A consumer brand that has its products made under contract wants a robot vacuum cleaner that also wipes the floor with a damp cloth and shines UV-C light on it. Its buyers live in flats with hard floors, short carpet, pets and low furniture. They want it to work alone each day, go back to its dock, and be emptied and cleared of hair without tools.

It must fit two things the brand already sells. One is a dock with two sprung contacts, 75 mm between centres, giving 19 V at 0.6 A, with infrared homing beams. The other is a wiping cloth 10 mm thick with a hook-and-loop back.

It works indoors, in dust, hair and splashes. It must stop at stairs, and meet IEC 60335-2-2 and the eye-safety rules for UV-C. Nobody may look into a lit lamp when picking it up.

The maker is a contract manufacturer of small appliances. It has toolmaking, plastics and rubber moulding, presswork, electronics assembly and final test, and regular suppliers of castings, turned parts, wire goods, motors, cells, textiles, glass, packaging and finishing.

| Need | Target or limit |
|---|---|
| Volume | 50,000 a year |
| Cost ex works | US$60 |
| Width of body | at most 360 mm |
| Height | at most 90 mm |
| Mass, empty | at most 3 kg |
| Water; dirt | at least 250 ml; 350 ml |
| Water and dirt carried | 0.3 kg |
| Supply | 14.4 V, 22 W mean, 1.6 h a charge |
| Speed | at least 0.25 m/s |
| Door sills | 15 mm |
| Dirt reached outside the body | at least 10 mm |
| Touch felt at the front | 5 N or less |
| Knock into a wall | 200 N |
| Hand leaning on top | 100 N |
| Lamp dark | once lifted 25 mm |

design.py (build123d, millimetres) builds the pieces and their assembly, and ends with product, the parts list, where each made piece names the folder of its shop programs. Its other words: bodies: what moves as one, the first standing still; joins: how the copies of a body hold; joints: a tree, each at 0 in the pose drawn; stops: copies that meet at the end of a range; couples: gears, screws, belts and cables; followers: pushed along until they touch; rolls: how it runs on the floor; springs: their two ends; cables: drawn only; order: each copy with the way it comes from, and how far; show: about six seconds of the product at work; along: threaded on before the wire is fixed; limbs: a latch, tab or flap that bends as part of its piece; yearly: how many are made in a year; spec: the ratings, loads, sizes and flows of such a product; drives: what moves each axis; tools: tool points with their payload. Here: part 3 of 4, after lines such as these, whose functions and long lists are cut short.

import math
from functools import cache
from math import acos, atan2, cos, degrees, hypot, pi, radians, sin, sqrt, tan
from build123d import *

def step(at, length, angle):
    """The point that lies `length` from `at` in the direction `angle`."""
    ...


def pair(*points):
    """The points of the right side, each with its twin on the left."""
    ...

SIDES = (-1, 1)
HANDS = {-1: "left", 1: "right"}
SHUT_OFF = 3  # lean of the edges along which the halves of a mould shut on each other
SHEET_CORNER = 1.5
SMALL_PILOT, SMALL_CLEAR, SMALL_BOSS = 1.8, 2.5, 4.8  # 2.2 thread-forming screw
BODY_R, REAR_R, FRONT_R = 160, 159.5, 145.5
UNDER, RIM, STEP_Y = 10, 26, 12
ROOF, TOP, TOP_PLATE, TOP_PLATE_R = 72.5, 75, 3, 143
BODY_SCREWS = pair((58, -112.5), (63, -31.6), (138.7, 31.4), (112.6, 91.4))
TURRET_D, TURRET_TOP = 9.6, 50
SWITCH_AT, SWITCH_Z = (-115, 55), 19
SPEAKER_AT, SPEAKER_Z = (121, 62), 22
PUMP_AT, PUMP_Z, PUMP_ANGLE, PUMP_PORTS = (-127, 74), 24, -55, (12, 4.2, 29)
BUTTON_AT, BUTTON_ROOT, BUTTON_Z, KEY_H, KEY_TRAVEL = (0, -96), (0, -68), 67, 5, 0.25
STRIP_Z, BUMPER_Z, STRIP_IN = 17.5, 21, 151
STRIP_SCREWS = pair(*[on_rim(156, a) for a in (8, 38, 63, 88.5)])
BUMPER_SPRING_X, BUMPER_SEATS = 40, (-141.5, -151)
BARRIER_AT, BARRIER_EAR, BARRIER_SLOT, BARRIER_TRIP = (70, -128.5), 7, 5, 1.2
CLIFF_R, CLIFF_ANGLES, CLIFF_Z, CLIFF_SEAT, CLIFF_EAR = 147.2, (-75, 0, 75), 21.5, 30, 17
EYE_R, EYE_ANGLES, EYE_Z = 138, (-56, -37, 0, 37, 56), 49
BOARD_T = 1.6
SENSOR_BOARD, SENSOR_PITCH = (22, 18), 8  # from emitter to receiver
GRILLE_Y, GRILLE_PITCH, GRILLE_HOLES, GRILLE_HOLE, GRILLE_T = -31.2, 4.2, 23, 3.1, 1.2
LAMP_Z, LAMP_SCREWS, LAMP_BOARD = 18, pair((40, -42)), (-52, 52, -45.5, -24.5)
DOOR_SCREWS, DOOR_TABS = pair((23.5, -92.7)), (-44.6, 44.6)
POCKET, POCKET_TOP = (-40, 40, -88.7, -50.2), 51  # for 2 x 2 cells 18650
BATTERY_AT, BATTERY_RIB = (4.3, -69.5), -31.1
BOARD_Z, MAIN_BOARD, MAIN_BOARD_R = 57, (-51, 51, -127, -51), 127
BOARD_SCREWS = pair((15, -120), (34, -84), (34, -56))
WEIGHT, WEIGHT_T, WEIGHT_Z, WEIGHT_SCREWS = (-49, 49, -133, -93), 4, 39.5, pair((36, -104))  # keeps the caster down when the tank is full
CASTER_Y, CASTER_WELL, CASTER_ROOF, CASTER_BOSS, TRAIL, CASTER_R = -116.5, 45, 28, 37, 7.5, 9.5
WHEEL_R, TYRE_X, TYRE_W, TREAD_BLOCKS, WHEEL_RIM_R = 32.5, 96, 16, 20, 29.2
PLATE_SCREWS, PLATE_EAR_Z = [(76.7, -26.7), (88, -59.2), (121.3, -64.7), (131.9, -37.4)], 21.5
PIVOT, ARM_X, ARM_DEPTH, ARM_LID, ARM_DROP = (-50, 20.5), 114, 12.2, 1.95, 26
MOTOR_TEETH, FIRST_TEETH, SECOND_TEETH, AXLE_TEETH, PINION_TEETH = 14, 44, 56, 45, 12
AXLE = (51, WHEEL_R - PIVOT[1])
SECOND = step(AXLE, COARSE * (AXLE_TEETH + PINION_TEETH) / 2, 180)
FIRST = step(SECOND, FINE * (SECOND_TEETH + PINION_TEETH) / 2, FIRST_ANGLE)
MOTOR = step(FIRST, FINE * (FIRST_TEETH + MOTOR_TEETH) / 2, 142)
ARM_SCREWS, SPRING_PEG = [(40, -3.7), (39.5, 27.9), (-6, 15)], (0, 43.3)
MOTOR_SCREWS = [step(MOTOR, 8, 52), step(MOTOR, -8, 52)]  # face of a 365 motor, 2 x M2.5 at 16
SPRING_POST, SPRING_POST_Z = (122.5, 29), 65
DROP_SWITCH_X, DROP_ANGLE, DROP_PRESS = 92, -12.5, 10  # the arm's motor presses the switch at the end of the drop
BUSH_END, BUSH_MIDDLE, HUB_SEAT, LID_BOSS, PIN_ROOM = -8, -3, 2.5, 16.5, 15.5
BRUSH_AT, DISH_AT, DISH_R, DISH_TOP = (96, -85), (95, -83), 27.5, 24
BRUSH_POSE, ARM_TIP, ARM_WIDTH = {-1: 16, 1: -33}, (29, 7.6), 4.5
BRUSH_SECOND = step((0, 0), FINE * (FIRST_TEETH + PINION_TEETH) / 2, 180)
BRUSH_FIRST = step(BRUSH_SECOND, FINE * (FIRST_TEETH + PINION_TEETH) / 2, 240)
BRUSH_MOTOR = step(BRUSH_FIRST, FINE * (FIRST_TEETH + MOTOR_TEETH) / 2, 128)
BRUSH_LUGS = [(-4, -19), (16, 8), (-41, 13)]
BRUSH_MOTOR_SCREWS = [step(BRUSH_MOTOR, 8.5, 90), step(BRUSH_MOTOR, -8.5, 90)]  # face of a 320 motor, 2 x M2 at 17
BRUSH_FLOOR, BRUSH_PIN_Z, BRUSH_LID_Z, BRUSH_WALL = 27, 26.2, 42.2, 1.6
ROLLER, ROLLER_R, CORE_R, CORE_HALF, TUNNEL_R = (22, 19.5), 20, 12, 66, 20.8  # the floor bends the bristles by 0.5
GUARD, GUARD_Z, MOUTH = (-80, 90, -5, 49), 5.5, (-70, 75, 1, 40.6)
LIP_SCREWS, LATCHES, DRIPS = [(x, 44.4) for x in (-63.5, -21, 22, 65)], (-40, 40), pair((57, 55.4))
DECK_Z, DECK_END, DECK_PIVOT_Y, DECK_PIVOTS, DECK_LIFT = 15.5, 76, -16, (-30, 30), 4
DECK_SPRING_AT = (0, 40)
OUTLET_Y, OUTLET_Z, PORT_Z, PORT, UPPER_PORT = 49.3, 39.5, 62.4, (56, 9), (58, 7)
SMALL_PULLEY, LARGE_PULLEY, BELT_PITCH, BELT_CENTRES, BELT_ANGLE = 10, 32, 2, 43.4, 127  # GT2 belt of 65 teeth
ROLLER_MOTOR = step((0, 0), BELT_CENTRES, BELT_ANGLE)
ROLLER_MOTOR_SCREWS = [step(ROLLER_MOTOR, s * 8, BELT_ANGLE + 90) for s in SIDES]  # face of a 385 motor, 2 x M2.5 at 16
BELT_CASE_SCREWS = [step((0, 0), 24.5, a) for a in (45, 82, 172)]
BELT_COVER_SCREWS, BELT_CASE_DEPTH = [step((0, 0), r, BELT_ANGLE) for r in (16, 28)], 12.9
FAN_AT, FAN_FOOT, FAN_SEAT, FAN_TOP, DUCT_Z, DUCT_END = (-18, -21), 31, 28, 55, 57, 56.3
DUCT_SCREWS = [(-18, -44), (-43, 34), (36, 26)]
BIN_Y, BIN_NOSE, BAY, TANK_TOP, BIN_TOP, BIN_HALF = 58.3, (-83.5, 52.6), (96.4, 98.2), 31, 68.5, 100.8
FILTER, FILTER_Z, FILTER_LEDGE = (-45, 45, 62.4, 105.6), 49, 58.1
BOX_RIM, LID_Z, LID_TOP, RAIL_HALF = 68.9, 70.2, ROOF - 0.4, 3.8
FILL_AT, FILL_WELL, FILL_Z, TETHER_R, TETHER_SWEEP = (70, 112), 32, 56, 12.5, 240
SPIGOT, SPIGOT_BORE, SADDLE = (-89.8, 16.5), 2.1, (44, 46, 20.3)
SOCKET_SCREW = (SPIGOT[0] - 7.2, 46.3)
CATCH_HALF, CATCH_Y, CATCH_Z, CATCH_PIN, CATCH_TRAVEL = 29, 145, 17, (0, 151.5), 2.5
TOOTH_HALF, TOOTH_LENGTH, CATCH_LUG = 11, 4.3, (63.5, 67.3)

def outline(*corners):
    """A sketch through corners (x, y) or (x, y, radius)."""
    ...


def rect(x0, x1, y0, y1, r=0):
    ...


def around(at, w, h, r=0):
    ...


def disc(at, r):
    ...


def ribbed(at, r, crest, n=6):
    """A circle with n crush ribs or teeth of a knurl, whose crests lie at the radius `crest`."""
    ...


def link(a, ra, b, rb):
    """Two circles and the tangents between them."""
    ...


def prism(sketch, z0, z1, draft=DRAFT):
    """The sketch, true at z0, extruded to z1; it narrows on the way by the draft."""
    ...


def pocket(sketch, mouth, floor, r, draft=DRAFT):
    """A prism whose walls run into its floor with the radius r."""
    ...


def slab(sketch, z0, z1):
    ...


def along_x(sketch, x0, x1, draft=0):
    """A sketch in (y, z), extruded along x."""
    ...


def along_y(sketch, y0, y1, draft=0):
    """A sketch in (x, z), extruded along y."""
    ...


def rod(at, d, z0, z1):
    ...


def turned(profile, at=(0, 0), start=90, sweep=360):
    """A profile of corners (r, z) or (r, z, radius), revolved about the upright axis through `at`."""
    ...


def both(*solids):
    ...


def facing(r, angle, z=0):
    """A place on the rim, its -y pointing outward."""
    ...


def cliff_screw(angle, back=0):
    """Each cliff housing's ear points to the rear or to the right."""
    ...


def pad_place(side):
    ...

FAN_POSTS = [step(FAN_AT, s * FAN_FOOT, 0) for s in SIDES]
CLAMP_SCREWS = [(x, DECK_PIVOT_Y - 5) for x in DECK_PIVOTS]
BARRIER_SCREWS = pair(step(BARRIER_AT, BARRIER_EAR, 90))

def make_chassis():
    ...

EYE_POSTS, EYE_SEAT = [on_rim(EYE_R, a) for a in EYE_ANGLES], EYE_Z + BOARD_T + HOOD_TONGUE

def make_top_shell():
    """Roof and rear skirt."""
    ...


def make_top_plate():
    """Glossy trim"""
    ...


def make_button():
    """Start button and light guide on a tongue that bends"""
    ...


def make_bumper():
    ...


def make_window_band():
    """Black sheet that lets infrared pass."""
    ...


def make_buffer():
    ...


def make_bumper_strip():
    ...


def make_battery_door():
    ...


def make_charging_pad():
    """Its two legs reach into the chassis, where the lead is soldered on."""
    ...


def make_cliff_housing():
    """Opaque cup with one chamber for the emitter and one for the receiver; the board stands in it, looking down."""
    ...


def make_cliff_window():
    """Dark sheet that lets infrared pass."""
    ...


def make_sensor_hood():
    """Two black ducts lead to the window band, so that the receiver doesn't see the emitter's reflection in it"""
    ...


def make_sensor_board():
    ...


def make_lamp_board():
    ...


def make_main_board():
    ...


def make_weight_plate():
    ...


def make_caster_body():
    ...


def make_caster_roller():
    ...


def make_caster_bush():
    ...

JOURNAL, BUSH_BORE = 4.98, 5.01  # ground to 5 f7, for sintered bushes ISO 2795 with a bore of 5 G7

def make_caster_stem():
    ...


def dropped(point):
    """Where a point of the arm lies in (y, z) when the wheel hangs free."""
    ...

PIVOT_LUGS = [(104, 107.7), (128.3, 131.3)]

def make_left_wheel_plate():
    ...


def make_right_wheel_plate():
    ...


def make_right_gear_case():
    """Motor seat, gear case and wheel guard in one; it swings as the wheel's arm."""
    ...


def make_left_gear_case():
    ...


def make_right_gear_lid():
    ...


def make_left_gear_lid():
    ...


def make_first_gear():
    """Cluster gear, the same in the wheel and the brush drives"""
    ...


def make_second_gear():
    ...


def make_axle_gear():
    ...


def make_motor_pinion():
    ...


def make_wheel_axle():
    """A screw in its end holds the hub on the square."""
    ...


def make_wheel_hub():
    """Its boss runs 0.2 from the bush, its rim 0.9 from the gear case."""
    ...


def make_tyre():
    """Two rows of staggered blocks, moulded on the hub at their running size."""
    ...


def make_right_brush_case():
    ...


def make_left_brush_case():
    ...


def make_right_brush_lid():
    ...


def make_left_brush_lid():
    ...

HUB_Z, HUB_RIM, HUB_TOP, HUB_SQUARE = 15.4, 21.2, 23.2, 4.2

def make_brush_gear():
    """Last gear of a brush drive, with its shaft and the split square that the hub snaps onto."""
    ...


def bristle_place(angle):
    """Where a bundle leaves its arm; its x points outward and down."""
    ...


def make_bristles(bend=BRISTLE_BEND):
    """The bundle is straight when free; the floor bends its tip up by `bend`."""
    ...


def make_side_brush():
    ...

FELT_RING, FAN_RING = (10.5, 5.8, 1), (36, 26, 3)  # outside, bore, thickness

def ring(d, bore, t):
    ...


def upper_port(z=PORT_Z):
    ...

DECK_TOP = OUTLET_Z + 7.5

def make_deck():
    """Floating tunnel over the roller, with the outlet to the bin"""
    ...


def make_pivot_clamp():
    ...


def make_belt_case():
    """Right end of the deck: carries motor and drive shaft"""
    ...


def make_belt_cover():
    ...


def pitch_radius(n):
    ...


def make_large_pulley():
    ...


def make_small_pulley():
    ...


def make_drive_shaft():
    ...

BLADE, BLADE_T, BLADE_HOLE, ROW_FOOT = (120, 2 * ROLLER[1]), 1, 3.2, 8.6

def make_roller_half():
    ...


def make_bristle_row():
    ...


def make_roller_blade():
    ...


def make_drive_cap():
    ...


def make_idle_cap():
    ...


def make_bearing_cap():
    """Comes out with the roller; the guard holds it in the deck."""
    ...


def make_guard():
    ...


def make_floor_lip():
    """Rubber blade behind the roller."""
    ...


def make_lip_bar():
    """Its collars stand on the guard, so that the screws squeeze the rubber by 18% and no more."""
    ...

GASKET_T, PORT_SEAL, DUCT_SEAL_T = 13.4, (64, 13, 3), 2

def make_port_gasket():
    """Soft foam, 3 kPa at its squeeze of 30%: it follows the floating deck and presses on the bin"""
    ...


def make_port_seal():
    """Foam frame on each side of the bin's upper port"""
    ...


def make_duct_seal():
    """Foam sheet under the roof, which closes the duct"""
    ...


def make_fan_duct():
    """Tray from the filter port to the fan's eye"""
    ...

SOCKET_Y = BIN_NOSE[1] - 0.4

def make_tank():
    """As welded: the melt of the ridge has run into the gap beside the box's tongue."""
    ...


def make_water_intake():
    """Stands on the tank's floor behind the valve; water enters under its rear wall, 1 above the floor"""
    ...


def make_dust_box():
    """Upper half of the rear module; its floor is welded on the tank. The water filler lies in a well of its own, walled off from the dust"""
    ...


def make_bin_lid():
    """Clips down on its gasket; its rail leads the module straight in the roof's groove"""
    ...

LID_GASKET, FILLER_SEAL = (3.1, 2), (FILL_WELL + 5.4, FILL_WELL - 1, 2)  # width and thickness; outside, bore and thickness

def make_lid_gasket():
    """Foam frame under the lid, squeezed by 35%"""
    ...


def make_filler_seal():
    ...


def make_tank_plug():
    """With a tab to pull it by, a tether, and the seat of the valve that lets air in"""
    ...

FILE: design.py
def make_water_socket():
    """Takes the tank's spigot at one end and the pump's tube at the other; its groove lies in a saddle of the chassis, under a clamp"""
    groove = [SOCKET_Y - y for y in SADDLE[1::-1]]
    with BuildPart() as socket:
        add(turned([(2.9, 0), (4, 0), (4, groove[0]), (3, groove[0]), (3, groove[1]), (4, groove[1]), (4, 10), (1.35, 10), (1.35, 6), (1.93, 6), (1.95, 3.4), (2.4, 2.6), (2.45, 0.8)]))
    return socket.part


def make_filter_frame():
    """A hood: the filters are pushed in from below, and all air must pass them to reach its port"""
    x0, x1, y0, y1 = FILTER
    top = ROOF - 2.45
    with BuildPart() as frame:
        add(prism(rect(x0, x1, y0, y1, 3), FILTER_Z, top, 0.55))
        add([pocket(rect(x0 + 1.6, x1 - 1.6, y0 + 1.6, y1 - 1.6, 1.4), FILTER_Z, top - 1.5, 0.8, 0.55), along_y(upper_port(), y0 - 1, y0 + 3)], mode=Mode.SUBTRACT)
        add(both(*[prism(around((x1 - 3, y), 4.4, 1.3), top - 1, FILTER_LEDGE, 0.55) for y in (y0 + 8, y1 - 8)]))  # ledges that the suction draws the filters against
        add(prism(rect(11, 12.8, y1 - 1, y1 + 7), FILTER_Z, top - 3, 0.55))  # key and grip: turned round, it lands on the box's rim
    return frame.part


FILTER_PAD = (FILTER[1] - FILTER[0] - 2.4, FILTER[3] - FILTER[2] - 2.4, 2)  # 0.8 over the frame's inside
HEPA_H, HEPA_RIM = 6.8, 1.5
BATTERY_PAD, INLET_FLAP = (56, 30, 3), (60, 13.5, 0.3)  # length, width, thickness


def pad(length, width, t):
    with BuildPart() as sheet:
        with BuildSketch():
            RectangleRounded(length, width, SHEET_CORNER)
        extrude(amount=t)
    return sheet.part


def make_filter_sponge():
    return pad(*FILTER_PAD)


def make_battery_pad():
    return pad(*BATTERY_PAD)


def make_inlet_flap():
    return pad(*INLET_FLAP)


def make_fan_ring():
    return ring(*FAN_RING)


CATCH_SEAT, CATCH_TOOTH = 50, ROOF + 1.5


def finger_holes():
    """Two fingers push the catch down on their edges, and pull the module out by them"""
    return both(along_y(rect(4.6, 24.6, 48, 67, 3), 162, 153, 3))


def tooth_room():
    """The tooth tapers toward its back."""
    return along_y(rect(-TOOTH_HALF, TOOTH_HALF, LID_TOP - 1, CATCH_TOOTH + 0.2), CATCH_Y + 0.4, CATCH_Y + 0.4 + TOOTH_LENGTH, SHUT_OFF)

def make_catch():
    """Slider in the rear face, on a pin that is held in tank and box: pushed down, its tooth leaves the roof. The tooth's ramp rises at 25 degrees."""
    top, front = LID_TOP, CATCH_Y + 0.4
    back = lambda t: turned([(0, 5), (REAR_R - 0.7 - t, 5), (REAR_R - 0.7 - t, BIN_TOP - 0.4 * t), (153 - 0.4 * t, TOP - t), (0, TOP - t)], start=-90)
    shelf = lambda x0, x1, z: (along_y(rect(x0, x1, z, z + 1.8), front + 2, 160, -0.55) & back(1)).solid()
    with BuildPart() as catch:
        add((along_y(rect(-CATCH_HALF + 0.4, CATCH_HALF - 0.4, CATCH_Z, top, 1.5), front, 162, 0.55) & back(0)).solid())
        hollow = (along_y(rect(-CATCH_HALF + 2.2, CATCH_HALF - 2.2, CATCH_Z + 1.8, top - 1.8), front, 162, 0.55) & back(2)).solid()
        add(hollow.fillet(0.9, hollow.edges() - hollow.faces().sort_by(Axis.Y)[0].edges()), mode=Mode.SUBTRACT)
        tooth = outline((front, top - 0.5), (front + TOOTH_LENGTH, top - 0.5), (front + TOOTH_LENGTH, top + 0.2 + TOOTH_LENGTH * tan(radians(25))), (front, top + 0.2))
        add([shelf(-12, 12, TANK_TOP - 5.85), *both(shelf(5, 12, TANK_TOP + CATCH_TRAVEL)), shelf(-4, 4, CATCH_SEAT), shelf(-4, 4, CATCH_LUG[0] - 2.2), (along_x(tooth, -20, 20) & tooth_room()).solid(),
             *[(along_y(around((0, z), 30, 1.6, 0.7), 157, 162, 5) & back(-1)).solid() for z in (37, 41, 45)]])  # thumb ribs
        add([rod(CATCH_PIN, 3.3, CATCH_Z - 1, CATCH_LUG[0]), *finger_holes()], mode=Mode.SUBTRACT)
    return catch.part


# ---------------------------------------------------------------- springs and bought parts

# The wheel spring's hooks reach round peg and post, 8 mm further than drawn: 7.3 N with the wheel up (6.7 N at the tyre), 4.4 N with it down
WHEEL_SPRING = dict(wire=0.6, outer=6.6, active_coils=40, free_length=35.4, fitted_length=SPRING_POST[1] - 2.75 - (PIVOT[0] + SPRING_PEG[0] + 1.55), ends="hooks")
BUMPER_SPRING = dict(wire=0.4, outer=6, active_coils=4, free_length=13, fitted_length=BUMPER_SEATS[0] - BUMPER_SEATS[1], ends="closed")
DECK_SPRING = dict(wire=0.4, outer=6.5, active_coils=5, free_length=19, fitted_length=DUCT_Z - DECK_TOP, ends="closed")  # 2 N: it overcomes the drag of the port gasket
CATCH_SPRING = dict(wire=0.45, outer=5.5, active_coils=10, free_length=27, fitted_length=CATCH_SEAT - TANK_TOP, ends="closed")


def coil(sizes):
    return ring(sizes["outer"], sizes["outer"] - 2 * sizes["wire"], sizes["fitted_length"])


def make_wheel_spring():
    return coil(WHEEL_SPRING)


def make_bumper_spring():
    return coil(BUMPER_SPRING)


def make_deck_spring():
    return coil(DECK_SPRING)


def make_catch_spring():
    return coil(CATCH_SPRING)


def screw(d, length, head_d, head_h, point):
    """Pan head with a cross recess."""
    tip = [(0.1 * d, -length), (d / 2, 0.8 * d - length)] if point else [(0.38 * d, -length), (d / 2, 0.12 * d - length)]
    with BuildPart() as part:
        add(turned([(0, -length), *tip, (d / 2, 0), (head_d / 2, 0), (head_d / 2, 0.55 * head_h), (0.32 * head_d, head_h), (0, head_h)]))
        add([slab(around((0, 0), *size), 0.35 * head_h, head_h) for size in ((0.5 * head_d, 0.5), (0.5, 0.5 * head_d))], mode=Mode.SUBTRACT)
    return part.part


def dowel(d, length):
    with BuildPart() as pin:
        add(turned([(0, 0), (0.4 * d, 0), (d / 2, 0.1 * d), (d / 2, length - 0.1 * d), (0.4 * d, length), (0, length)]))
    return pin.part


def knurled_pin(d, length, knurl):
    with BuildPart() as pin:
        add([dowel(d, length), slab(ribbed((0, 0), d / 2 - 0.05, d / 2 + 0.11, 12), *knurl)])
    return pin.part


def bush(bore, d, length):
    with BuildPart() as part:
        add(turned([(bore / 2, 0), (d / 2 - 0.3, 0), (d / 2, 0.3), (d / 2, length - 0.3), (d / 2 - 0.3, length), (bore / 2, length)]))
    return part.part


def motor_can(d, length, boss, shaft, screws, thread, encoder=False):
    """Brushed motor: its face on z = 0, the can toward -z, the threads along x."""
    with BuildPart() as can:
        add(turned([(0, -length - 2), (4.5, -length - 2), (4.5, -length), (d / 2 - 0.5, -length), (d / 2 - 0.5, 4 - length), (d / 2, 4 - length), (d / 2, 0, 0.9), (boss[0] / 2, 0), (boss[0] / 2, boss[1]), (0, boss[1])]))
        add([slab(around((s * 0.33 * d, 0), 0.5, 2.6), -length, -length - 3) for s in SIDES])  # terminals
        if encoder:
            add([rod((0, 0), d - 4, -length - 1.6, -length - 2.8), rod((0, 0), 12, -length - 2.8, -length - 6), slab(around((0, 8.6), 11, 3.6), -length - 2.8, -length - 7)])  # Hall board, magnet disc, plug
        add([rod((0, 0), shaft + 0.04, -3, 3), *[rod((s * screws, 0), thread, 0, -4) for s in SIDES]], mode=Mode.SUBTRACT)
        if d > 25:
            add([slab(around((0, s * d / 2), 9, 3), 7 - length, 10 - length) for s in SIDES], mode=Mode.SUBTRACT)  # cooling slots
    return can.part


def motor_shaft(d, length, knurl, crest):
    """Its end is knurled lengthwise; the crests cut into the pinion or pulley."""
    with BuildPart() as shaft:
        add(turned([(0, -2.9), (d / 2, -2.9), (d / 2, length - knurl - 0.2), (d / 2 - 0.1, length - knurl), (0, length - knurl)]))
        add(slab(outline(*[step((0, 0), d / 2 + (crest if k % 2 else -0.1), 15 * k) for k in range(24)]), length - knurl, length))
    return shaft.part


def make_belt():
    with BuildPart() as belt:
        hull = lambda g: link((0, 0), pitch_radius(LARGE_PULLEY) + g, ROLLER_MOTOR, pitch_radius(SMALL_PULLEY) + g)
        add(slab(hull(0.4) - hull(-0.254), 0, 6))
    return belt.part


def make_fan_case():
    """Volute with its eye on top, a side outlet, the motor below and two feet."""
    with BuildPart() as case:
        add([turned([(0, 30), (13, 30, 2), (13, 38), (26, 38, 2), (26, FAN_TOP, 2), (0, FAN_TOP)]), slab(rect(-26, -10, 0, 25), 39, FAN_TOP - 1),
             slab(link((-FAN_FOOT, 0), 5.2, (FAN_FOOT, 0), 5.2), FAN_SEAT + 1.2, FAN_SEAT + 2.8)])
        add([rod((0, 0), 48.6, 39.7, FAN_TOP - 1.7), rod((0, 0), FAN_RING[1], 45, FAN_TOP), slab(rect(-24.4, -11.6, 0, 26), 40.6, FAN_TOP - 2.6), rod((0, 0), 3.06, 32, 40),
             *[rod((s * FAN_FOOT, 0), 5.4, FAN_SEAT, FAN_SEAT + 4) for s in SIDES]], mode=Mode.SUBTRACT)
    return case.part


def make_fan_impeller():
    with BuildPart() as impeller:
        add([turned([(0, 32.2), (1.5, 32.2), (1.5, 40.2), (21.5, 40.2), (21.5, 41.4), (7, 41.4), (2.5, 46), (0, 46)]), turned([(13, 51.6), (21.5, 49.4), (21.5, 50.4), (13, 52.8)])])
        blade = (slab(disc((14, 9), 11) - disc((14, 9), 10), 41, 53) & turned([(10.5, 41), (21.4, 41), (21.4, 50), (13, 52.2), (10.5, 50)])).solids().sort_by(Axis.Y)[0]
        add([blade.moved(Location((0, 0, 0), (0, 0, a))) for a in range(0, 360, 40)])
    return impeller.part


def make_fan_mount():
    with BuildPart() as grommet:
        add(turned([(1.95, 0), (4, 0), (4, 1.2), (2.7, 1.2), (2.7, 2.8), (4, 2.8), (4, 4), (1.95, 4)]))
    return grommet.part


def make_fan_sleeve():
    """The screw clamps it, and leaves the rubber free."""
    with BuildPart() as sleeve:
        add(turned([(1.55, 0), (1.95, 0), (1.95, 4), (3.75, 4), (3.75, 4.4), (1.55, 4.4)]))
    return sleeve.part


def make_battery():
    """Four cells 18650 in a sleeve, with their protection board."""
    with BuildPart() as pack:
        add(along_x(around((0, 18.5), 37, 37, 9.2), -35, 35))
    return pack.part


def make_pump():
    """Motor below; the head has one inlet and two outlets."""
    reach, pitch, z = PUMP_PORTS
    with BuildPart() as pump:
        add([turned([(0, 0), (8, 0), (8, 18), (7.5, 18), (7.5, 35, 1), (0, 35)]), *[along_x(disc((k * pitch, z), 1.3), 4, reach) for k in (-1, 0, 1)],
             *[slab(around((s * 2, -8.5), 0.5, 3), 9, 11) for s in SIDES]])
        add([along_x(disc((k * pitch, z), 0.7), 8.5, reach) for k in (-1, 0, 1)], mode=Mode.SUBTRACT)
    return pump.part


def make_tank_valve():
    """Holds the water when the module is out, and opens to the pump; its slit is drawn open"""
    return ring(6, SPIGOT_BORE, 1.2)


def make_speaker():
    with BuildPart() as speaker:
        add(turned([(0, 1.2), (6, 1.6), (12.5, 0.4), (12.5, 0), (14, 0), (14, 2.2), (8, 3.2), (8, 5), (0, 5)]))
    return speaker.part


def make_light_barrier():
    with BuildPart() as barrier:
        add([slab(around((0, 0), BARRIER_SLOT + 8, 6), 0, 3), slab(link((0, 0), 2.9, (0, BARRIER_EAR), 2.9), 0, 1.6), *[slab(around((s * (BARRIER_SLOT / 2 + 2), 0), 4, 5), 3, 10.5) for s in SIDES]])
        add(rod((0, BARRIER_EAR), SMALL_CLEAR, 0, 2), mode=Mode.SUBTRACT)
    return barrier.part


# Drop switch and power switch, as their data sheets give them
MICRO_HX = -5.4  # lever's hinge along x
MICRO_HY = 5.3  # lever's hinge above the mounting holes
MICRO_REACH = 10.8  # lever's length from its hinge
MICRO_LIFT = 12.5  # lever's slope at rest
MICRO_WIDE = 3.2  # lever width
MICRO_ROLLER = 0  # roller diameter, 0 for a plain lever
MICRO_RISE = 0  # roller's axis above the lever
MICRO_L = 12.8  # case length
MICRO_H = 6.5  # case height
MICRO_T = 5.8  # case thickness
MICRO_BELOW = 1.5  # mounting holes above the case's foot
MICRO_PITCH = 6.5  # between the mounting holes
MICRO_HOLE = 2  # mounting hole
MICRO_PX = -1.5  # plunger from the middle, along x
MICRO_PD = 1.6  # plunger diameter
MICRO_TX = [-5.08, 0, 5.08]  # terminals along x
MICRO_TERM_W = 1.2  # terminal width
MICRO_TERM_L = 3.5  # terminal length
MICRO_TERM_T = 0.5  # terminal thickness
MICRO_EYE = 0  # hole in the terminal, 0 for none
LEVER_ANGLE = DROP_ANGLE + MICRO_LIFT - DROP_PRESS  # the pressed lever lies against the can of the dropped motor, 9.4 from its hinge
DROP_HINGE = step(step(dropped(MOTOR), 14, LEVER_ANGLE - 90), -9.4, LEVER_ANGLE)
DROP_SWITCH = step(step(DROP_HINGE, -MICRO_HX, DROP_ANGLE), MICRO_HY, DROP_ANGLE - 90)


def make_micro_case():
    top = MICRO_H - MICRO_BELOW
    with BuildPart() as case:
        with Locations((0, top - MICRO_H / 2, MICRO_T / 2)):
            Box(MICRO_L, MICRO_H, MICRO_T)
        chamfer(case.edges().filter_by(Axis.Z), 0.4)
        with Locations((-MICRO_PITCH / 2, 0, MICRO_T / 2), (MICRO_PITCH / 2, 0, MICRO_T / 2)):
            Cylinder(MICRO_HOLE / 2, MICRO_T, mode=Mode.SUBTRACT)
        with Locations((MICRO_PX, top - 1.4, MICRO_T / 2)):
            Box(MICRO_PD + 0.9, 2.8, MICRO_PD + 0.1, mode=Mode.SUBTRACT)  # the plunger's guide
        with Locations((MICRO_HX, MICRO_HY, MICRO_T / 2)):
            Cylinder(0.65, MICRO_WIDE + 0.2, mode=Mode.SUBTRACT)  # groove for the lever's hinge
        with BuildSketch(Plane.XY.offset(MICRO_T - 1.2)):
            with Locations((0, top - MICRO_H / 2)):
                Rectangle(MICRO_L, MICRO_H)
                Rectangle(MICRO_L - 0.4, MICRO_H - 0.4, mode=Mode.SUBTRACT)
        extrude(amount=0.15, mode=Mode.SUBTRACT)  # joint of case and cover
    return case.part


def make_micro_lever():
    under = (MICRO_PX - MICRO_HX) * math.tan(math.radians(MICRO_LIFT)) + MICRO_HY  # the lever's height over the plunger
    foot = MICRO_H - MICRO_BELOW - 1
    with BuildPart() as lever:
        with Locations(Location((MICRO_HX, MICRO_HY, MICRO_T / 2), (0, 0, MICRO_LIFT))):
            Cylinder(0.6, MICRO_WIDE)  # rolled end, the hinge
            with Locations((MICRO_REACH / 2, 0, 0)):
                Box(MICRO_REACH, 0.3, MICRO_WIDE)
            if MICRO_ROLLER:
                with Locations((MICRO_REACH, MICRO_RISE / 2 + 0.3, MICRO_WIDE / 2 - 0.15), (MICRO_REACH, MICRO_RISE / 2 + 0.3, 0.15 - MICRO_WIDE / 2)):
                    Box(2, MICRO_RISE + 0.9, 0.3)  # ears
                with Locations((MICRO_REACH, MICRO_RISE, 0)):
                    Cylinder(MICRO_ROLLER / 2, MICRO_WIDE - 0.6)
                    Cylinder(0.6, MICRO_WIDE + 0.4)
        with Locations(Location((MICRO_PX, (under - 0.1 + foot) / 2, MICRO_T / 2), (90, 0, 0))):
            Cylinder(MICRO_PD / 2, under - 0.1 - foot)  # the plunger, which follows the lever
    return lever.part


def make_micro_terminals():
    with BuildPart() as tabs:
        with Locations(*[(x, -MICRO_BELOW - MICRO_TERM_L / 2, MICRO_T / 2) for x in MICRO_TX]):
            Box(MICRO_TERM_T, MICRO_TERM_L, MICRO_TERM_W)
        if MICRO_EYE:
            with Locations(*[Location((x, -MICRO_BELOW - MICRO_TERM_L + 2.2, MICRO_T / 2), (0, 90, 0)) for x in MICRO_TX]):
                Cylinder(MICRO_EYE / 2, 2, mode=Mode.SUBTRACT)
    return tabs.part


POWER_HOLE = 15  # hole in the panel
POWER_BEZEL = 18  # bezel's diameter
POWER_LIP = 1.8  # bezel's height above the panel
POWER_PANEL_MIN = 0.8  # thinnest panel
POWER_PANEL_MAX = 2.5  # thickest panel
POWER_DEPTH = 12  # body behind the panel's front, without terminals
POWER_BALL = 12.2  # rocker's diameter
POWER_TIP = 10  # rocker's tilt to either side
POWER_TABS = [(0, -3.5), (0, 3.5)]  # terminals' places
POWER_TAB = 4.8  # terminals' width
POWER_TAB_T = 0.8  # terminals' thickness
POWER_TAB_L = 7  # terminals' length


def make_power_body():
    r, down = POWER_HOLE / 2 - 0.15, (Align.CENTER, Align.CENTER, Align.MAX)
    with BuildPart() as body:
        Cylinder(POWER_BEZEL / 2, POWER_LIP, align=(Align.CENTER, Align.CENTER, Align.MIN))
        fillet(body.edges().group_by(Axis.Z)[-1], POWER_LIP / 2)
        Cylinder(r, POWER_DEPTH, align=down)
        with BuildSketch(Plane.XZ):
            for s in (-1, 1):
                with BuildLine():
                    Polyline((s * (r - 1), -POWER_PANEL_MIN), (s * (r + 0.15), -POWER_PANEL_MIN), (s * (r + 0.9), -POWER_PANEL_MAX - 0.4), (s * (r - 0.2), -POWER_DEPTH + 1), (s * (r - 1), -POWER_DEPTH + 1), close=True)
                make_face()
        extrude(amount=2.5, both=True)  # sprung wings: their slope grips the hole's back edge at any panel thickness
        Sphere(POWER_BALL / 2 + 0.2, mode=Mode.SUBTRACT)  # the seat that the rocker tips in
        with Locations(*[(x, y, 0.5 - POWER_DEPTH) for x, y in POWER_TABS]):
            Box(POWER_TAB, POWER_TAB_T, POWER_TAB_L + 0.5, align=down)
        with Locations(*[Location((x, y, 3 - POWER_DEPTH - POWER_TAB_L), (90, 0, 0)) for x, y in POWER_TABS]):
            Cylinder(POWER_TAB / 6, 2, mode=Mode.SUBTRACT)
    return body.part


def make_power_rocker():
    r, up = POWER_BALL / 2, POWER_LIP - 0.2
    with BuildPart() as rocker:
        with Locations(Location((0, 0, 0), (POWER_TIP, 0, 0))):
            Sphere(r)  # a ball cut to a rocker, so that it tips in its seat without a gap
            with Locations((0, 0, -r / 2)):
                Box(2 * r, 2 * r, r, align=(Align.CENTER, Align.CENTER, Align.MAX), mode=Mode.SUBTRACT)
            for side, align in ((1, Align.MIN), (-1, Align.MAX)):
                with Locations(Location((0, 0, up), (side * POWER_TIP, 0, 0))):
                    Box(3 * r, 3 * r, 2 * r, align=(Align.CENTER, align, Align.MIN), mode=Mode.SUBTRACT)
            with Locations(Location((0, 0, up), (POWER_TIP, 0, 0))):
                with Locations((0, r / 2, 0)):
                    Box(r / 12, r / 3, 0.4, mode=Mode.SUBTRACT)  # I
            with Locations(Location((0, 0, up), (-POWER_TIP, 0, 0))):
                with Locations((0, -r / 2, 0)):
                    Torus(r / 6, r / 24, mode=Mode.SUBTRACT)  # O
    return rocker.part


def make_key():
    """Tactile switch with four gull-wing legs."""
    with BuildPart() as key:
        add([slab(around((0, 0), 4.5, 4.5), 0, 3.1), *[slab(around((0, s * 1.5), 7.6, 0.8), 0, 0.3) for s in SIDES]])
        add([rod((0, 0), 3.5, 1.5 - KEY_TRAVEL, 2.3), rod((0, 0), 2.6, 2, 4)], mode=Mode.SUBTRACT)
    return key.part


def make_key_plunger():
    with BuildPart() as plunger:
        add([rod((0, 0), 3.4, 1.5, 2.3), rod((0, 0), 2.5, 2, KEY_H)])
    return plunger.part


def make_hepa_rim():
    length, width, _ = FILTER_PAD
    with BuildPart() as rim:
        add(slab(around((0, 0), length, width, 1.8) - around((0, 0), length - 2 * HEPA_RIM, width - 2 * HEPA_RIM), 0, HEPA_H))
    return rim.part


def make_hepa_filter():
    length, width = [size - 2 * HEPA_RIM for size in FILTER_PAD[:2]]
    pleats = [(-length / 2 + 1.5 + k * (length - 3) / 40, 0.8 + 5.4 * (k % 2)) for k in range(41)]
    with BuildPart() as cassette:
        add(slab(around((0, 0), length, width) - around((0, 0), length - 3.2, width - 3.2), 0, HEPA_H))
        add(along_y(outline(*[(x, z + 0.5) for x, z in pleats], *[(x, z - 0.5) for x, z in pleats[::-1]]), 1 - width / 2, width / 2 - 1))
    return cassette.part


# ---------------------------------------------------------------- places

def across(side, x, at, angle=0, inward=False):
    """A place whose z runs along the axles, outward unless `inward`; `at` is (y, z)."""
    return Plane((side * x, *at), x_dir=(0, cos(radians(angle)), sin(radians(angle))), z_dir=(-side if inward else side, 0, 0)).location


def on_arm(side, at, z, angle=0, inward=False):
    return across(side, ARM_X + z, (PIVOT[0] + at[0], PIVOT[1] + at[1]), angle, inward)


def on_belt_case(at, z, angle=0, inward=False):
    return across(1, DECK_END + z, (ROLLER[0] + at[0], ROLLER[1] + at[1]), angle, inward)


def upright(at, z, angle=0, down=False):
    return Plane((*at, z), x_dir=(cos(radians(angle)), sin(radians(angle)), 0), z_dir=(0, 0, -1 if down else 1)).location


def on_brush(side, at, z, angle=0, down=False):
    return upright((side * (BRUSH_AT[0] + at[0]), BRUSH_AT[1] + at[1]), z, 90 + side * (angle - 90), down)


def rearward(x, y, z, way=1):
    return Plane((x, y, z), x_dir=(1, 0, 0), z_dir=(0, way, 0)).location


def meshing(a, angle, n, b, m):
    """The angle of the gear at b (m teeth) that meshes with the gear at a (n teeth)."""
    way = degrees(atan2(b[1] - a[1], b[0] - a[0]))
    return way + 180 + 180 / m - (angle - way) * n / m


SECOND_POSE = meshing(AXLE, 0, AXLE_TEETH, SECOND, PINION_TEETH)
FIRST_POSE = meshing(SECOND, SECOND_POSE, SECOND_TEETH, FIRST, PINION_TEETH)
MOTOR_POSE = meshing(FIRST, FIRST_POSE, FIRST_TEETH, MOTOR, MOTOR_TEETH)
BRUSH_GEAR_POSE = {s: 90 + s * (BRUSH_POSE[s] - 90) for s in SIDES}
BRUSH_SECOND_POSE = {s: meshing((0, 0), BRUSH_GEAR_POSE[s], FIRST_TEETH, BRUSH_SECOND, PINION_TEETH) for s in SIDES}
BRUSH_FIRST_POSE = {s: meshing(BRUSH_SECOND, BRUSH_SECOND_POSE[s], FIRST_TEETH, BRUSH_FIRST, PINION_TEETH) for s in SIDES}
BRUSH_MOTOR_POSE = {s: meshing(BRUSH_FIRST, BRUSH_FIRST_POSE[s], FIRST_TEETH, BRUSH_MOTOR, MOTOR_TEETH) for s in SIDES}
ROLLER_PLACE = Location((0, *ROLLER), (40, 0, 0))
FLAP_AT = (BIN_Y + 2.25, OUTLET_Z + 2.3)
FILTER_AT = (0, (FILTER[2] + FILTER[3]) / 2)
SPRING_Z = PIVOT[1] + SPRING_PEG[1]
SPRING_Y = (SPRING_POST[1] - 2.75 - WHEEL_SPRING["fitted_length"], SPRING_POST[1] - 2.75)
DROP_PLACES = {s: across(1, s * (DROP_SWITCH_X + MICRO_T / 2) - MICRO_T / 2, DROP_SWITCH, DROP_ANGLE) for s in SIDES}


def cliff_place(angle):
    return facing(CLIFF_R, angle) * Location((0, 0, 0), (0, 0, 180 if angle < 0 else 0))


def cliff_board_place(angle):
    return cliff_place(angle) * rearward(0, 2.6, CLIFF_Z + 1.6 + SENSOR_BOARD[1] / 2, -1)


if __name__ == "__main__":
    small_screw, large_screw = screw(2.2, 6.5, 4.2, 1.8, True), screw(2.9, 9.5, 5.5, 2.4, True)
    long_screw, weight_plate = screw(2.9, 16, 5.5, 2.4, True), make_weight_plate()
    m25_screw, m2_screw = screw(2.5, 5, 5, 2.1, False), screw(2, 4, 4, 1.6, False)
    sensor_board, cliff_housing, charging_pad, barrier = make_sensor_board(), make_cliff_housing(), make_charging_pad(), make_light_barrier()
    first_gear, second_gear, axle_gear, brush_gear = make_first_gear(), make_second_gear(), make_axle_gear(), make_brush_gear()
    pinion, axle, hub, tyre = make_motor_pinion(), make_wheel_axle(), make_wheel_hub(), make_tyre()
    wheel_motor, wheel_shaft = motor_can(27.7, 32.6, (10, 2), 2, 8, 2.5, encoder=True), motor_shaft(2, 10, 7.5, 0.015)
    brush_motor, brush_shaft = motor_can(24.4, 18, (8.5, 1.2), 2, 8.5, 2), motor_shaft(2, 8, 5.5, 0.015)
    axle_bush, gear_pin, brush_pin, pivot_pin = bush(BUSH_BORE, 9, 2 - BUSH_END), dowel(2, 14), dowel(2, 16), knurled_pin(3, 28, (24.9, 27.4))
    sensor_screw, sensor_hood, cliff_window = screw(2.2, 9.5, 4.2, 1.8, True), make_sensor_hood(), make_cliff_window()
    wheel_washer, valve = ring(5, 2.2, 0.3), make_tank_valve()
    side_brush, bristles, felt = make_side_brush(), make_bristles(), ring(*FELT_RING)
    drop_switch, drop_lever, drop_terminals = make_micro_case(), make_micro_lever(), make_micro_terminals()
    wheel_spring, bumper_spring = make_wheel_spring(), make_bumper_spring()
    roller_half, bristle_row, clamp, mount = make_roller_half(), make_bristle_row(), make_pivot_clamp(), make_fan_mount()
    spring_washer, sleeve, port_seal = ring(7, 3.2, 0.5), make_fan_sleeve(), make_port_seal()
    halves = [ROLLER_PLACE * Location((0, 0, 0), (a, 0, 0)) for a in (0, 180)]
    here = Location()

    assembly = Compound(children=[
        here * make_chassis(),  # Chassis-1
        here * make_top_shell(),  # Top shell-1
        upright((0, 0), TOP) * make_top_plate(),  # Top plate-1
        here * make_button(),  # Button-1
        upright(BUTTON_ROOT, BUTTON_Z - 1.2, down=True) * small_screw,  # Button screw-1
        *[upright(at, TURRET_TOP - 2, down=True) * large_screw for at in BODY_SCREWS],  # Body screw
        here * make_bumper(),  # Bumper-1
        here * make_window_band(),  # Window band-1
        here * make_buffer(),  # Buffer-1
        here * make_bumper_strip(),  # Bumper strip-1
        *[upright(at, STRIP_Z + 2.1, down=True) * small_screw for at in STRIP_SCREWS],  # Strip screw
        *[rearward(s * BUMPER_SPRING_X, BUMPER_SEATS[1], RIM) * bumper_spring for s in SIDES],  # Bumper spring
        *[upright(at, RIM) * barrier for at in pair(BARRIER_AT)],  # Light barrier
        *[upright(at, RIM + 1.6) * small_screw for at in BARRIER_SCREWS],  # Barrier screw
        *[cliff_place(a) * cliff_housing for a in CLIFF_ANGLES],  # Cliff housing
        *[cliff_place(a) * upright((0, 0), CLIFF_Z) * cliff_window for a in CLIFF_ANGLES],  # Cliff window
        *[cliff_board_place(a) * sensor_board for a in CLIFF_ANGLES],  # Cliff sensor board
        *[upright(cliff_screw(a), CLIFF_SEAT + 1.6) * small_screw for a in CLIFF_ANGLES],  # Cliff screw
        *[facing(EYE_R, a, EYE_Z) * sensor_board for a in EYE_ANGLES],  # Obstacle sensor board
        *[facing(EYE_R, a, EYE_Z) * sensor_hood for a in EYE_ANGLES],  # Sensor hood
        *[upright(at, EYE_Z, down=True) * sensor_screw for at in EYE_POSTS],  # Sensor screw
        *[pad_place(s) * charging_pad for s in SIDES],  # Charging pad
        here * make_battery_door(),  # Battery door-1
        *[upright(at, UNDER + 2.5, down=True) * small_screw for at in DOOR_SCREWS],  # Door screw
        upright(BATTERY_AT, UNDER + 2) * make_battery(),  # Battery pack-1
        upright(BATTERY_AT, POCKET_TOP - BATTERY_PAD[2]) * make_battery_pad(),  # Battery pad-1
        *[upright((0, 0), WEIGHT_Z + k * WEIGHT_T) * weight_plate for k in (0, 1)],  # Weight plate
        *[upright(at, WEIGHT_Z + 2 * WEIGHT_T) * long_screw for at in WEIGHT_SCREWS],  # Weight screw
        upright((0, 0), BOARD_Z) * make_main_board(),  # Main board-1
        upright(BUTTON_AT, BOARD_Z + BOARD_T) * make_key(),  # Start key-1
        upright(BUTTON_AT, BOARD_Z + BOARD_T) * make_key_plunger(),  # Start key plunger-1
        *[upright(at, BOARD_Z + BOARD_T) * small_screw for at in BOARD_SCREWS],  # Board screw
        upright((0, GRILLE_Y), UNDER + GRILLE_T) * pad(100, 13, 1),  # Quartz window-1
        upright((0, 0), LAMP_Z + BOARD_T, 180, down=True) * make_lamp_board(),  # UV-C lamp board-1
        *[upright(at, LAMP_Z + BOARD_T) * small_screw for at in LAMP_SCREWS],  # Lamp screw
        upright(SWITCH_AT, SWITCH_Z, down=True) * make_power_body(),  # Power switch-1
        upright(SWITCH_AT, SWITCH_Z, down=True) * make_power_rocker(),  # Power rocker-1
        upright(SPEAKER_AT, SPEAKER_Z) * make_speaker(),  # Speaker-1
        upright(PUMP_AT, PUMP_Z, PUMP_ANGLE) * make_pump(),  # Pump-1
        rearward(SPIGOT[0], SOCKET_Y, SPIGOT[1], -1) * make_water_socket(),  # Water socket-1
        upright(SOCKET_SCREW, SADDLE[2], -90) * clamp,  # Socket clamp-1
        upright(SOCKET_SCREW, SADDLE[2] + 1.8) * small_screw,  # Socket screw-1

        upright((0, CASTER_Y), CASTER_ROOF) * make_caster_bush(),  # Caster bush-1
        upright((0, CASTER_Y), CASTER_BOSS + 0.2) * make_caster_stem(),  # Caster stem-1
        upright((0, CASTER_Y), 0) * make_caster_body(),  # Caster body-1
        across(1, -12, (CASTER_Y + TRAIL, CASTER_R)) * knurled_pin(3, 24, (21.1, 23.6)),  # Caster pin-1
        across(1, 0, (CASTER_Y + TRAIL, CASTER_R)) * make_caster_roller(),  # Caster roller-1

        here * make_left_wheel_plate(),  # Left wheel plate-1
        here * make_right_wheel_plate(),  # Right wheel plate-1
        *[upright((s * x, y), PLATE_EAR_Z - 1.6, down=True) * small_screw for s in SIDES for x, y in PLATE_SCREWS],  # Plate screw
        *[place * drop_switch for place in DROP_PLACES.values()],  # Drop switch
        *[place * drop_lever for place in DROP_PLACES.values()],  # Drop switch lever
        *[place * drop_terminals for place in DROP_PLACES.values()],  # Drop switch terminals
        *[across(s, PIVOT_LUGS[0][0] - 0.5, PIVOT) * pivot_pin for s in SIDES],  # Pivot pin
        across(1, -ARM_X, PIVOT) * make_left_gear_case(),  # Left gear case-1
        across(1, ARM_X, PIVOT) * make_right_gear_case(),  # Right gear case-1
        across(1, -ARM_X, PIVOT) * make_left_gear_lid(),  # Left gear lid-1
        across(1, ARM_X, PIVOT) * make_right_gear_lid(),  # Right gear lid-1
        *[on_arm(s, at, ARM_DEPTH + ARM_LID) * small_screw for s in SIDES for at in ARM_SCREWS],  # Lid screw
        *[on_arm(s, MOTOR, 0, 52) * wheel_motor for s in SIDES],  # Wheel motor
        *[on_arm(s, MOTOR, 0) * wheel_shaft for s in SIDES],  # Wheel motor shaft
        *[on_arm(s, at, 2) * m25_screw for s in SIDES for at in MOTOR_SCREWS],  # Wheel motor screw
        *[on_arm(s, MOTOR, 2.6, MOTOR_POSE) * pinion for s in SIDES],  # Wheel pinion
        *[on_arm(s, FIRST, 1.05) * gear_pin for s in SIDES],  # Gear pin
        *[on_arm(s, SECOND, -0.95) * brush_pin for s in SIDES],  # Second gear pin
        *[on_arm(s, FIRST, 3.3, FIRST_POSE) * first_gear for s in SIDES],  # First gear
        *[on_arm(s, SECOND, 11.4, SECOND_POSE, inward=True) * second_gear for s in SIDES],  # Second gear
        *[on_arm(s, AXLE, 2.2) * axle_gear for s in SIDES],  # Axle gear
        *[on_arm(s, AXLE, BUSH_END) * axle_bush for s in SIDES],  # Axle bush
        *[on_arm(s, AXLE, 9.9) * axle for s in SIDES],  # Wheel axle
        *[on_arm(s, AXLE, TYRE_X - ARM_X) * hub for s in SIDES],  # Wheel hub
        *[on_arm(s, AXLE, TYRE_X - ARM_X, -90 + 90 / TREAD_BLOCKS) * tyre for s in SIDES],  # Tyre
        *[on_arm(s, AXLE, TYRE_X - ARM_X + HUB_SEAT, inward=True) * wheel_washer for s in SIDES],  # Wheel washer
        *[on_arm(s, AXLE, TYRE_X - ARM_X + HUB_SEAT - 0.3, inward=True) * m2_screw for s in SIDES],  # Wheel screw
        *[rearward(s * SPRING_POST[0], SPRING_Y[0], SPRING_Z) * wheel_spring for s in SIDES],  # Wheel spring
        *[upright(at, SPRING_POST_Z) * spring_washer for at in pair(SPRING_POST)],  # Spring washer
        *[upright(at, SPRING_POST_Z + 0.5) * large_screw for at in pair(SPRING_POST)],  # Spring screw

        upright((-BRUSH_AT[0], BRUSH_AT[1]), 0) * make_left_brush_case(),  # Left brush case-1
        upright(BRUSH_AT, 0) * make_right_brush_case(),  # Right brush case-1
        upright((-BRUSH_AT[0], BRUSH_AT[1]), 0) * make_left_brush_lid(),  # Left brush lid-1
        upright(BRUSH_AT, 0) * make_right_brush_lid(),  # Right brush lid-1
        *[on_brush(s, at, BRUSH_LID_Z + BRUSH_WALL) * large_screw for s in SIDES for at in BRUSH_LUGS],  # Brush drive screw

        *[on_brush(s, BRUSH_MOTOR, BRUSH_LID_Z + BRUSH_WALL, 90, down=True) * brush_motor for s in SIDES],  # Brush motor
        *[on_brush(s, BRUSH_MOTOR, BRUSH_LID_Z + BRUSH_WALL, down=True) * brush_shaft for s in SIDES],  # Brush motor shaft
        *[on_brush(s, at, BRUSH_LID_Z, down=True) * m2_screw for s in SIDES for at in BRUSH_MOTOR_SCREWS],  # Brush motor screw
        *[on_brush(s, BRUSH_MOTOR, 36.6, BRUSH_MOTOR_POSE[s]) * pinion for s in SIDES],  # Brush pinion
        *[on_brush(s, at, BRUSH_PIN_Z) * brush_pin for s in SIDES for at in (BRUSH_FIRST, BRUSH_SECOND)],  # Brush gear pin
        *[on_brush(s, BRUSH_FIRST, 40.4, BRUSH_FIRST_POSE[s], down=True) * first_gear for s in SIDES],  # Brush first gear
        *[on_brush(s, BRUSH_SECOND, 36.9, BRUSH_SECOND_POSE[s], down=True) * first_gear for s in SIDES],  # Brush second gear
        *[on_brush(s, (0, 0), 0, BRUSH_GEAR_POSE[s]) * brush_gear for s in SIDES],  # Brush gear
        *[on_brush(s, (0, 0), HUB_TOP) * felt for s in SIDES],  # Felt ring
        *[on_brush(s, (0, 0), 0, BRUSH_GEAR_POSE[s]) * side_brush for s in SIDES],  # Side brush
        *[on_brush(s, (0, 0), 0, BRUSH_GEAR_POSE[s]) * bristle_place(a) * bristles for s in SIDES for a in (0, 120, 240)],  # Bristles

        here * make_deck(),  # Deck-1
        *[upright(at, DECK_Z + 2.2) * clamp for at in CLAMP_SCREWS],  # Pivot clamp
        *[upright(at, DECK_Z + 4) * small_screw for at in CLAMP_SCREWS],  # Clamp screw
        on_belt_case((0, 0), 0) * make_belt_case(),  # Belt case-1
        *[on_belt_case(at, 2) * small_screw for at in BELT_CASE_SCREWS],  # Belt case screw
        on_belt_case((0, 0), 0) * make_belt_cover(),  # Belt cover-1
        *[on_belt_case(at, BELT_CASE_DEPTH + 1.6) * small_screw for at in BELT_COVER_SCREWS],  # Belt cover screw
        on_belt_case(ROLLER_MOTOR, 0, BELT_ANGLE + 90) * motor_can(27.7, 37.8, (10, 2), 2.3, 8, 2.5),  # Roller motor-1
        on_belt_case(ROLLER_MOTOR, 0) * motor_shaft(2.3, 12, 7.2, 0.1),  # Roller motor shaft-1
        *[on_belt_case(at, 2) * m25_screw for at in ROLLER_MOTOR_SCREWS],  # Roller motor screw
        on_belt_case(ROLLER_MOTOR, 5) * make_small_pulley(),  # Small pulley-1
        on_belt_case((0, 0), 4.6) * make_large_pulley(),  # Large pulley-1
        on_belt_case((0, 0), 5.6) * make_belt(),  # Belt-1
        on_belt_case((0, 0), -3.6) * bush(BUSH_BORE, 9, 8),  # Drive bush-1
        on_belt_case((0, 0), 10.3) * make_drive_shaft(),  # Drive shaft-1
        *[place * roller_half for place in halves],  # Roller half
        *[place * bristle_row for place in halves],  # Bristle row
        ROLLER_PLACE * upright((0, 0), -BLADE_T / 2) * make_roller_blade(),  # Roller blade-1
        across(1, CORE_HALF, ROLLER) * make_drive_cap(),  # Drive cap-1
        across(-1, CORE_HALF, ROLLER) * make_idle_cap(),  # Idle cap-1
        across(-1, CORE_HALF - 2.4, ROLLER) * knurled_pin(3, 16, (0.4, 5.4)),  # Roller pin-1
        across(-1, 70, ROLLER) * make_bearing_cap(),  # Bearing cap-1
        across(-1, 70, ROLLER) * bush(3.04, 6, 6),  # Roller bush-1
        here * make_guard(),  # Guard-1
        here * make_floor_lip(),  # Floor lip-1
        here * make_lip_bar(),  # Lip bar-1
        *[upright(at, GUARD_Z + 2.1, down=True) * small_screw for at in LIP_SCREWS],  # Lip screw
        rearward(0, OUTLET_Y - 0.05, OUTLET_Z) * make_port_gasket(),  # Port gasket-1
        upright(DECK_SPRING_AT, DECK_TOP) * make_deck_spring(),  # Deck spring-1

        upright(FAN_AT, 0) * make_fan_case(),  # Fan-1
        upright(FAN_AT, 0) * make_fan_impeller(),  # Fan impeller-1
        *[upright(at, FAN_SEAT) * mount for at in FAN_POSTS],  # Fan mount
        *[upright(at, FAN_SEAT) * sleeve for at in FAN_POSTS],  # Fan sleeve
        *[upright(at, FAN_SEAT + 4.4) * long_screw for at in FAN_POSTS],  # Fan screw
        upright(FAN_AT, FAN_TOP) * make_fan_ring(),  # Fan ring-1
        here * make_fan_duct(),  # Fan duct-1
        upright((0, 0), ROOF - DUCT_SEAL_T) * make_duct_seal(),  # Duct seal-1
        *[rearward(0, y, PORT_Z, way) * port_seal for y, way in ((DUCT_END - 0.05, 1), (FILTER[2] + 0.15, -1))],  # Port seal
        *[upright(at, DUCT_Z, down=True) * small_screw for at in DUCT_SCREWS],  # Duct screw

        here * make_tank(),  # Tank-1
        here * make_water_intake(),  # Water intake-1
        here * make_dust_box(),  # Dust box-1
        here * make_bin_lid(),  # Bin lid-1
        upright((0, 0), LID_Z - LID_GASKET[1]) * make_lid_gasket(),  # Lid gasket-1
        upright(FILL_AT, LID_Z - FILLER_SEAL[2]) * make_filler_seal(),  # Filler seal-1
        upright(FILL_AT, FILL_Z) * make_tank_plug(),  # Tank plug-1
        upright(FILL_AT, FILL_Z, down=True) * valve,  # Air valve-1
        rearward(0, *FLAP_AT) * make_inlet_flap(),  # Inlet flap-1
        here * make_filter_frame(),  # Filter frame-1
        upright(FILTER_AT, FILTER_LEDGE - HEPA_H - FILTER_PAD[2]) * make_filter_sponge(),  # Filter sponge-1
        upright(FILTER_AT, FILTER_LEDGE - HEPA_H) * make_hepa_filter(),  # HEPA filter-1
        upright(FILTER_AT, FILTER_LEDGE - HEPA_H) * make_hepa_rim(),  # HEPA rim-1
        rearward(SPIGOT[0], BIN_NOSE[1] + 2.16, SPIGOT[1]) * valve,  # Tank valve-1
        here * make_catch(),  # Catch-1
        upright(CATCH_PIN, CATCH_Z + 0.3) * knurled_pin(3, 50, (10.1, 13.6)),  # Catch pin-1
        upright(CATCH_PIN, TANK_TOP) * make_catch_spring(),  # Catch spring-1
    ])


# ---------------------------------------------------------------- product

BLACK, GLOSS, GREY, WHITE = "#232325 plastic", "#0e0e10 plastic", "#3a3a3d plastic", "white plastic"
SMALL_SCREW, LARGE_SCREW = {"bought": "TAPPING 2.2x6.5", "finish": "blackened steel"}, {"bought": "TAPPING 2.9x9.5", "finish": "blackened steel"}
UP, DOWN, FORWARD, BACK = [0, 0, 1], [0, 0, -1], [0, -1, 0], [0, 1, 0]


def made(name, material, finish, folder=None, **more):
    return {name: {"folder": folder or name.lower().replace(" ", "_"), "material": material, "finish": finish, **more}}


def bought(name, what, material, finish, grams, **more):
    return {name: {"bought": what, "material": material, "finish": finish, "grams": grams, **more}}


def motor(name, what, grams, screws, thread, pitch):
    threads = [{"male": False, "d": thread, "pitch": pitch, "from": [s * screws, 0, 0], "to": [s * screws, 0, -3.5]} for s in SIDES]
    return bought(name, what, "steel", "zinc steel", grams, threads=threads) | bought(name + " shaft", what, "steel", "steel", 0.35)


def copies(name, count, first=1):
    return [f"{name}-{k}" for k in range(first, first + count)]


def one(name, side):
    return f"{name}-{(side + 3) // 2}"


def some(name, side, count):
    return copies(name, count, 1 + count * (side > 0))


def handed(name, side):
    return f"{HANDS[side].title()} {name}-1"


def put(names, way=None, travel=30, **more):
    return {"put": [names] if isinstance(names, str) else names, **({"from": way, "travel": travel} if way else {}), **more}


def hinge(name, on, at, axis, **more):
    return {"name": name, "type": "hinge", "on": on, "moves": name, "at": list(at), "axis": axis, **more}


def arm_point(side, at, z):
    return [side * (ARM_X + z), PIVOT[0] + at[0], PIVOT[1] + at[1]]


def brush_point(side, at, z):
    return [side * (BRUSH_AT[0] + at[0]), BRUSH_AT[1] + at[1], z]


FAN, DROP, POWER = "brushless blower motor 14.4 V 15 W 15000 rpm with impeller, driver and Hall tacho", "subminiature microswitch with lever, 13 x 6, 3 A, PCB", "round rocker switch, hole 15, on-off, 3 A 250 V"
KEY, MOUNT, HEPA = "tactile switch 4.5 x 4.5 x 5, surface mount, 2.6 N", "anti-vibration grommet 8 x 4 with brass sleeve", "pleated HEPA filter cassette 85 x 38 x 7 with foam rim"
pieces = {}
